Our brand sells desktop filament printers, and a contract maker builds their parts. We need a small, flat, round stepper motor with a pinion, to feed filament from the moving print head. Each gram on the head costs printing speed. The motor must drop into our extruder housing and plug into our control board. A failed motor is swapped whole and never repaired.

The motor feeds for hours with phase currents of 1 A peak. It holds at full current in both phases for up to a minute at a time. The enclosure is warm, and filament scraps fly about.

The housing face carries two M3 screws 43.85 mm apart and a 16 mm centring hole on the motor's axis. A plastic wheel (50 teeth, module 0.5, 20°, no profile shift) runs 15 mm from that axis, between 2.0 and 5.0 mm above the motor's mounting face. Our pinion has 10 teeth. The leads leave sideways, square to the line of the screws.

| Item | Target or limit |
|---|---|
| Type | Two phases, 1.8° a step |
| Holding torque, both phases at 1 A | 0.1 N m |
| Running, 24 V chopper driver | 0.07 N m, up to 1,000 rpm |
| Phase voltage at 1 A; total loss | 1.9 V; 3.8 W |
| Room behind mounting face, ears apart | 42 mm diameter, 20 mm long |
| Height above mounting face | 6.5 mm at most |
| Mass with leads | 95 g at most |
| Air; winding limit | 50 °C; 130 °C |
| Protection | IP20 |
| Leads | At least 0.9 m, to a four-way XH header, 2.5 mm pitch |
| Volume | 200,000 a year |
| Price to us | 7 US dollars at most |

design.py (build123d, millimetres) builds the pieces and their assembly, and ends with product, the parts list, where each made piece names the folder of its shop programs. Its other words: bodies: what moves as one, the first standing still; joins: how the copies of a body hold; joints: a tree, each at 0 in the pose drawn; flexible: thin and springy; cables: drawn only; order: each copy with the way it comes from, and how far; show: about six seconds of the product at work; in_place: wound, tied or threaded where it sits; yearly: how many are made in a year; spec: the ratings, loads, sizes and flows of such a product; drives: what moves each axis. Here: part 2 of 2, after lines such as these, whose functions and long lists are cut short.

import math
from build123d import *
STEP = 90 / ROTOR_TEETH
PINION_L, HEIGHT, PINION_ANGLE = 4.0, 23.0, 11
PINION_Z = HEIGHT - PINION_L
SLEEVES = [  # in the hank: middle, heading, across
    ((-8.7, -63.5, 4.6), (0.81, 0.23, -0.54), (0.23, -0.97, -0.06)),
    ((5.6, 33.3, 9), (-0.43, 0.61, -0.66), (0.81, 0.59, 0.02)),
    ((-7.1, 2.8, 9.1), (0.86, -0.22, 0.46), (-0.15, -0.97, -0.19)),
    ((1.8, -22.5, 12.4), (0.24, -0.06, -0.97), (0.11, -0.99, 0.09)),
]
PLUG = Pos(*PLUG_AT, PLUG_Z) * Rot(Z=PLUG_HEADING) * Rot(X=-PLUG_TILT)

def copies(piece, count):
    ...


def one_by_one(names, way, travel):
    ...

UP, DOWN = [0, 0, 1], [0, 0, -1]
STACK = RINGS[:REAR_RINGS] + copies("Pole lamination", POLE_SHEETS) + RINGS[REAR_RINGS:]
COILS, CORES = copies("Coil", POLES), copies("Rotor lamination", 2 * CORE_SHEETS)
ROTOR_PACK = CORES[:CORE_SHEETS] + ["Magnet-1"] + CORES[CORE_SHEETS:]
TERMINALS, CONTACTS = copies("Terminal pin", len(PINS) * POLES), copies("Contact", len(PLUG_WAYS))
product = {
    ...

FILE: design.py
    "order": [
        {"put": [STACK[0]]},
        *one_by_one(STACK[1:], UP, 5),
        {"put": ["Front bobbin-1"], "from": UP, "travel": 10},
        {"group": "pinned bobbin", "steps": [{"put": ["Rear bobbin-1"]}, {"put": TERMINALS, "from": DOWN, "travel": 5}]},  # they come moulded in
        {"put": ["@pinned bobbin"], "from": DOWN, "travel": 10},
        {"put": COILS, "in_place": "wound"},
        {"put": ["Junction board-1"], "from": DOWN, "travel": 5},
        {"put": ["Lead guide-1"], "from": [0, 1, 0], "travel": 10},
        {"put": ["Flange-1"], "from": UP, "travel": 10},
        {"put": ["Encapsulation-1"], "from": DOWN, "travel": 20},  # it is moulded in place round all before it, not put on
        {"put": ["Rear cover-1"], "from": DOWN, "travel": 10},
        {"put": ["Wave washer-1"], "from": UP, "travel": 25},
        {"group": "front end", "steps": [{"put": ["Front carrier-1"]}, {"put": ["Front outer ring-1", "Front inner ring-1"], "from": DOWN, "travel": 10}]},
        {"group": "pack", "steps": [{"put": [ROTOR_PACK[0]]}, *one_by_one(ROTOR_PACK[1:], UP, 5)]},  # on the two jig pins; its bore is then honed
        {"group": "rotor", "steps": [
            {"put": ["Shaft-1"]},
            {"put": ["@pack"], "from": DOWN, "travel": 15},  # its teeth are then ground, true to the journals
            {"put": ["Rear outer ring-1", "Rear inner ring-1"], "from": DOWN, "travel": 10},
            {"put": ["@front end"], "from": UP, "travel": 15},
            {"put": ["Pinion-1"], "from": UP, "travel": 10}]},
        {"put": ["@rotor"], "from": UP, "travel": 25},
        {"put": copies("Sleeve", len(SLEEVES)), "in_place": "threaded"},
        {"group": "plug", "steps": [{"put": ["Plug-1"]}, {"put": CONTACTS, "from": list(Plane(PLUG).z_dir), "travel": 10}]},
        {"put": ["@plug"], "from": UP, "travel": 25},
    ],
    "show": [
        *[{"move": {"rotor": 10 * STEP * k}, "seconds": 0.2} for k in (1, 1, 2, 2, 3, 3)],
        {"move": {"rotor": 720}, "seconds": 3, "steady": True},
        {"move": {"rotor": 540}, "seconds": 0.7},
        {"move": {"rotor": 900}, "seconds": 1.3, "steady": True},
    ],
    # grams: with the leads; volts: across a phase at 1 A; 0.1 N m on the pitch circle gives 43 N along the line of action
    "spec": {"grams": 85, "volts": 1.9, "watts": 3.8, "ip": 20, "mates": [["Flange-1", "holes 43.85"]],
             "loads": [{"joint": "rotor", "newton_metres": 0.1}, {"on": "Pinion-1", "newtons": 43, "way": [0, 1, 0], "at": [0, 0, PINION_Z + PINION_L / 2]}]},
}
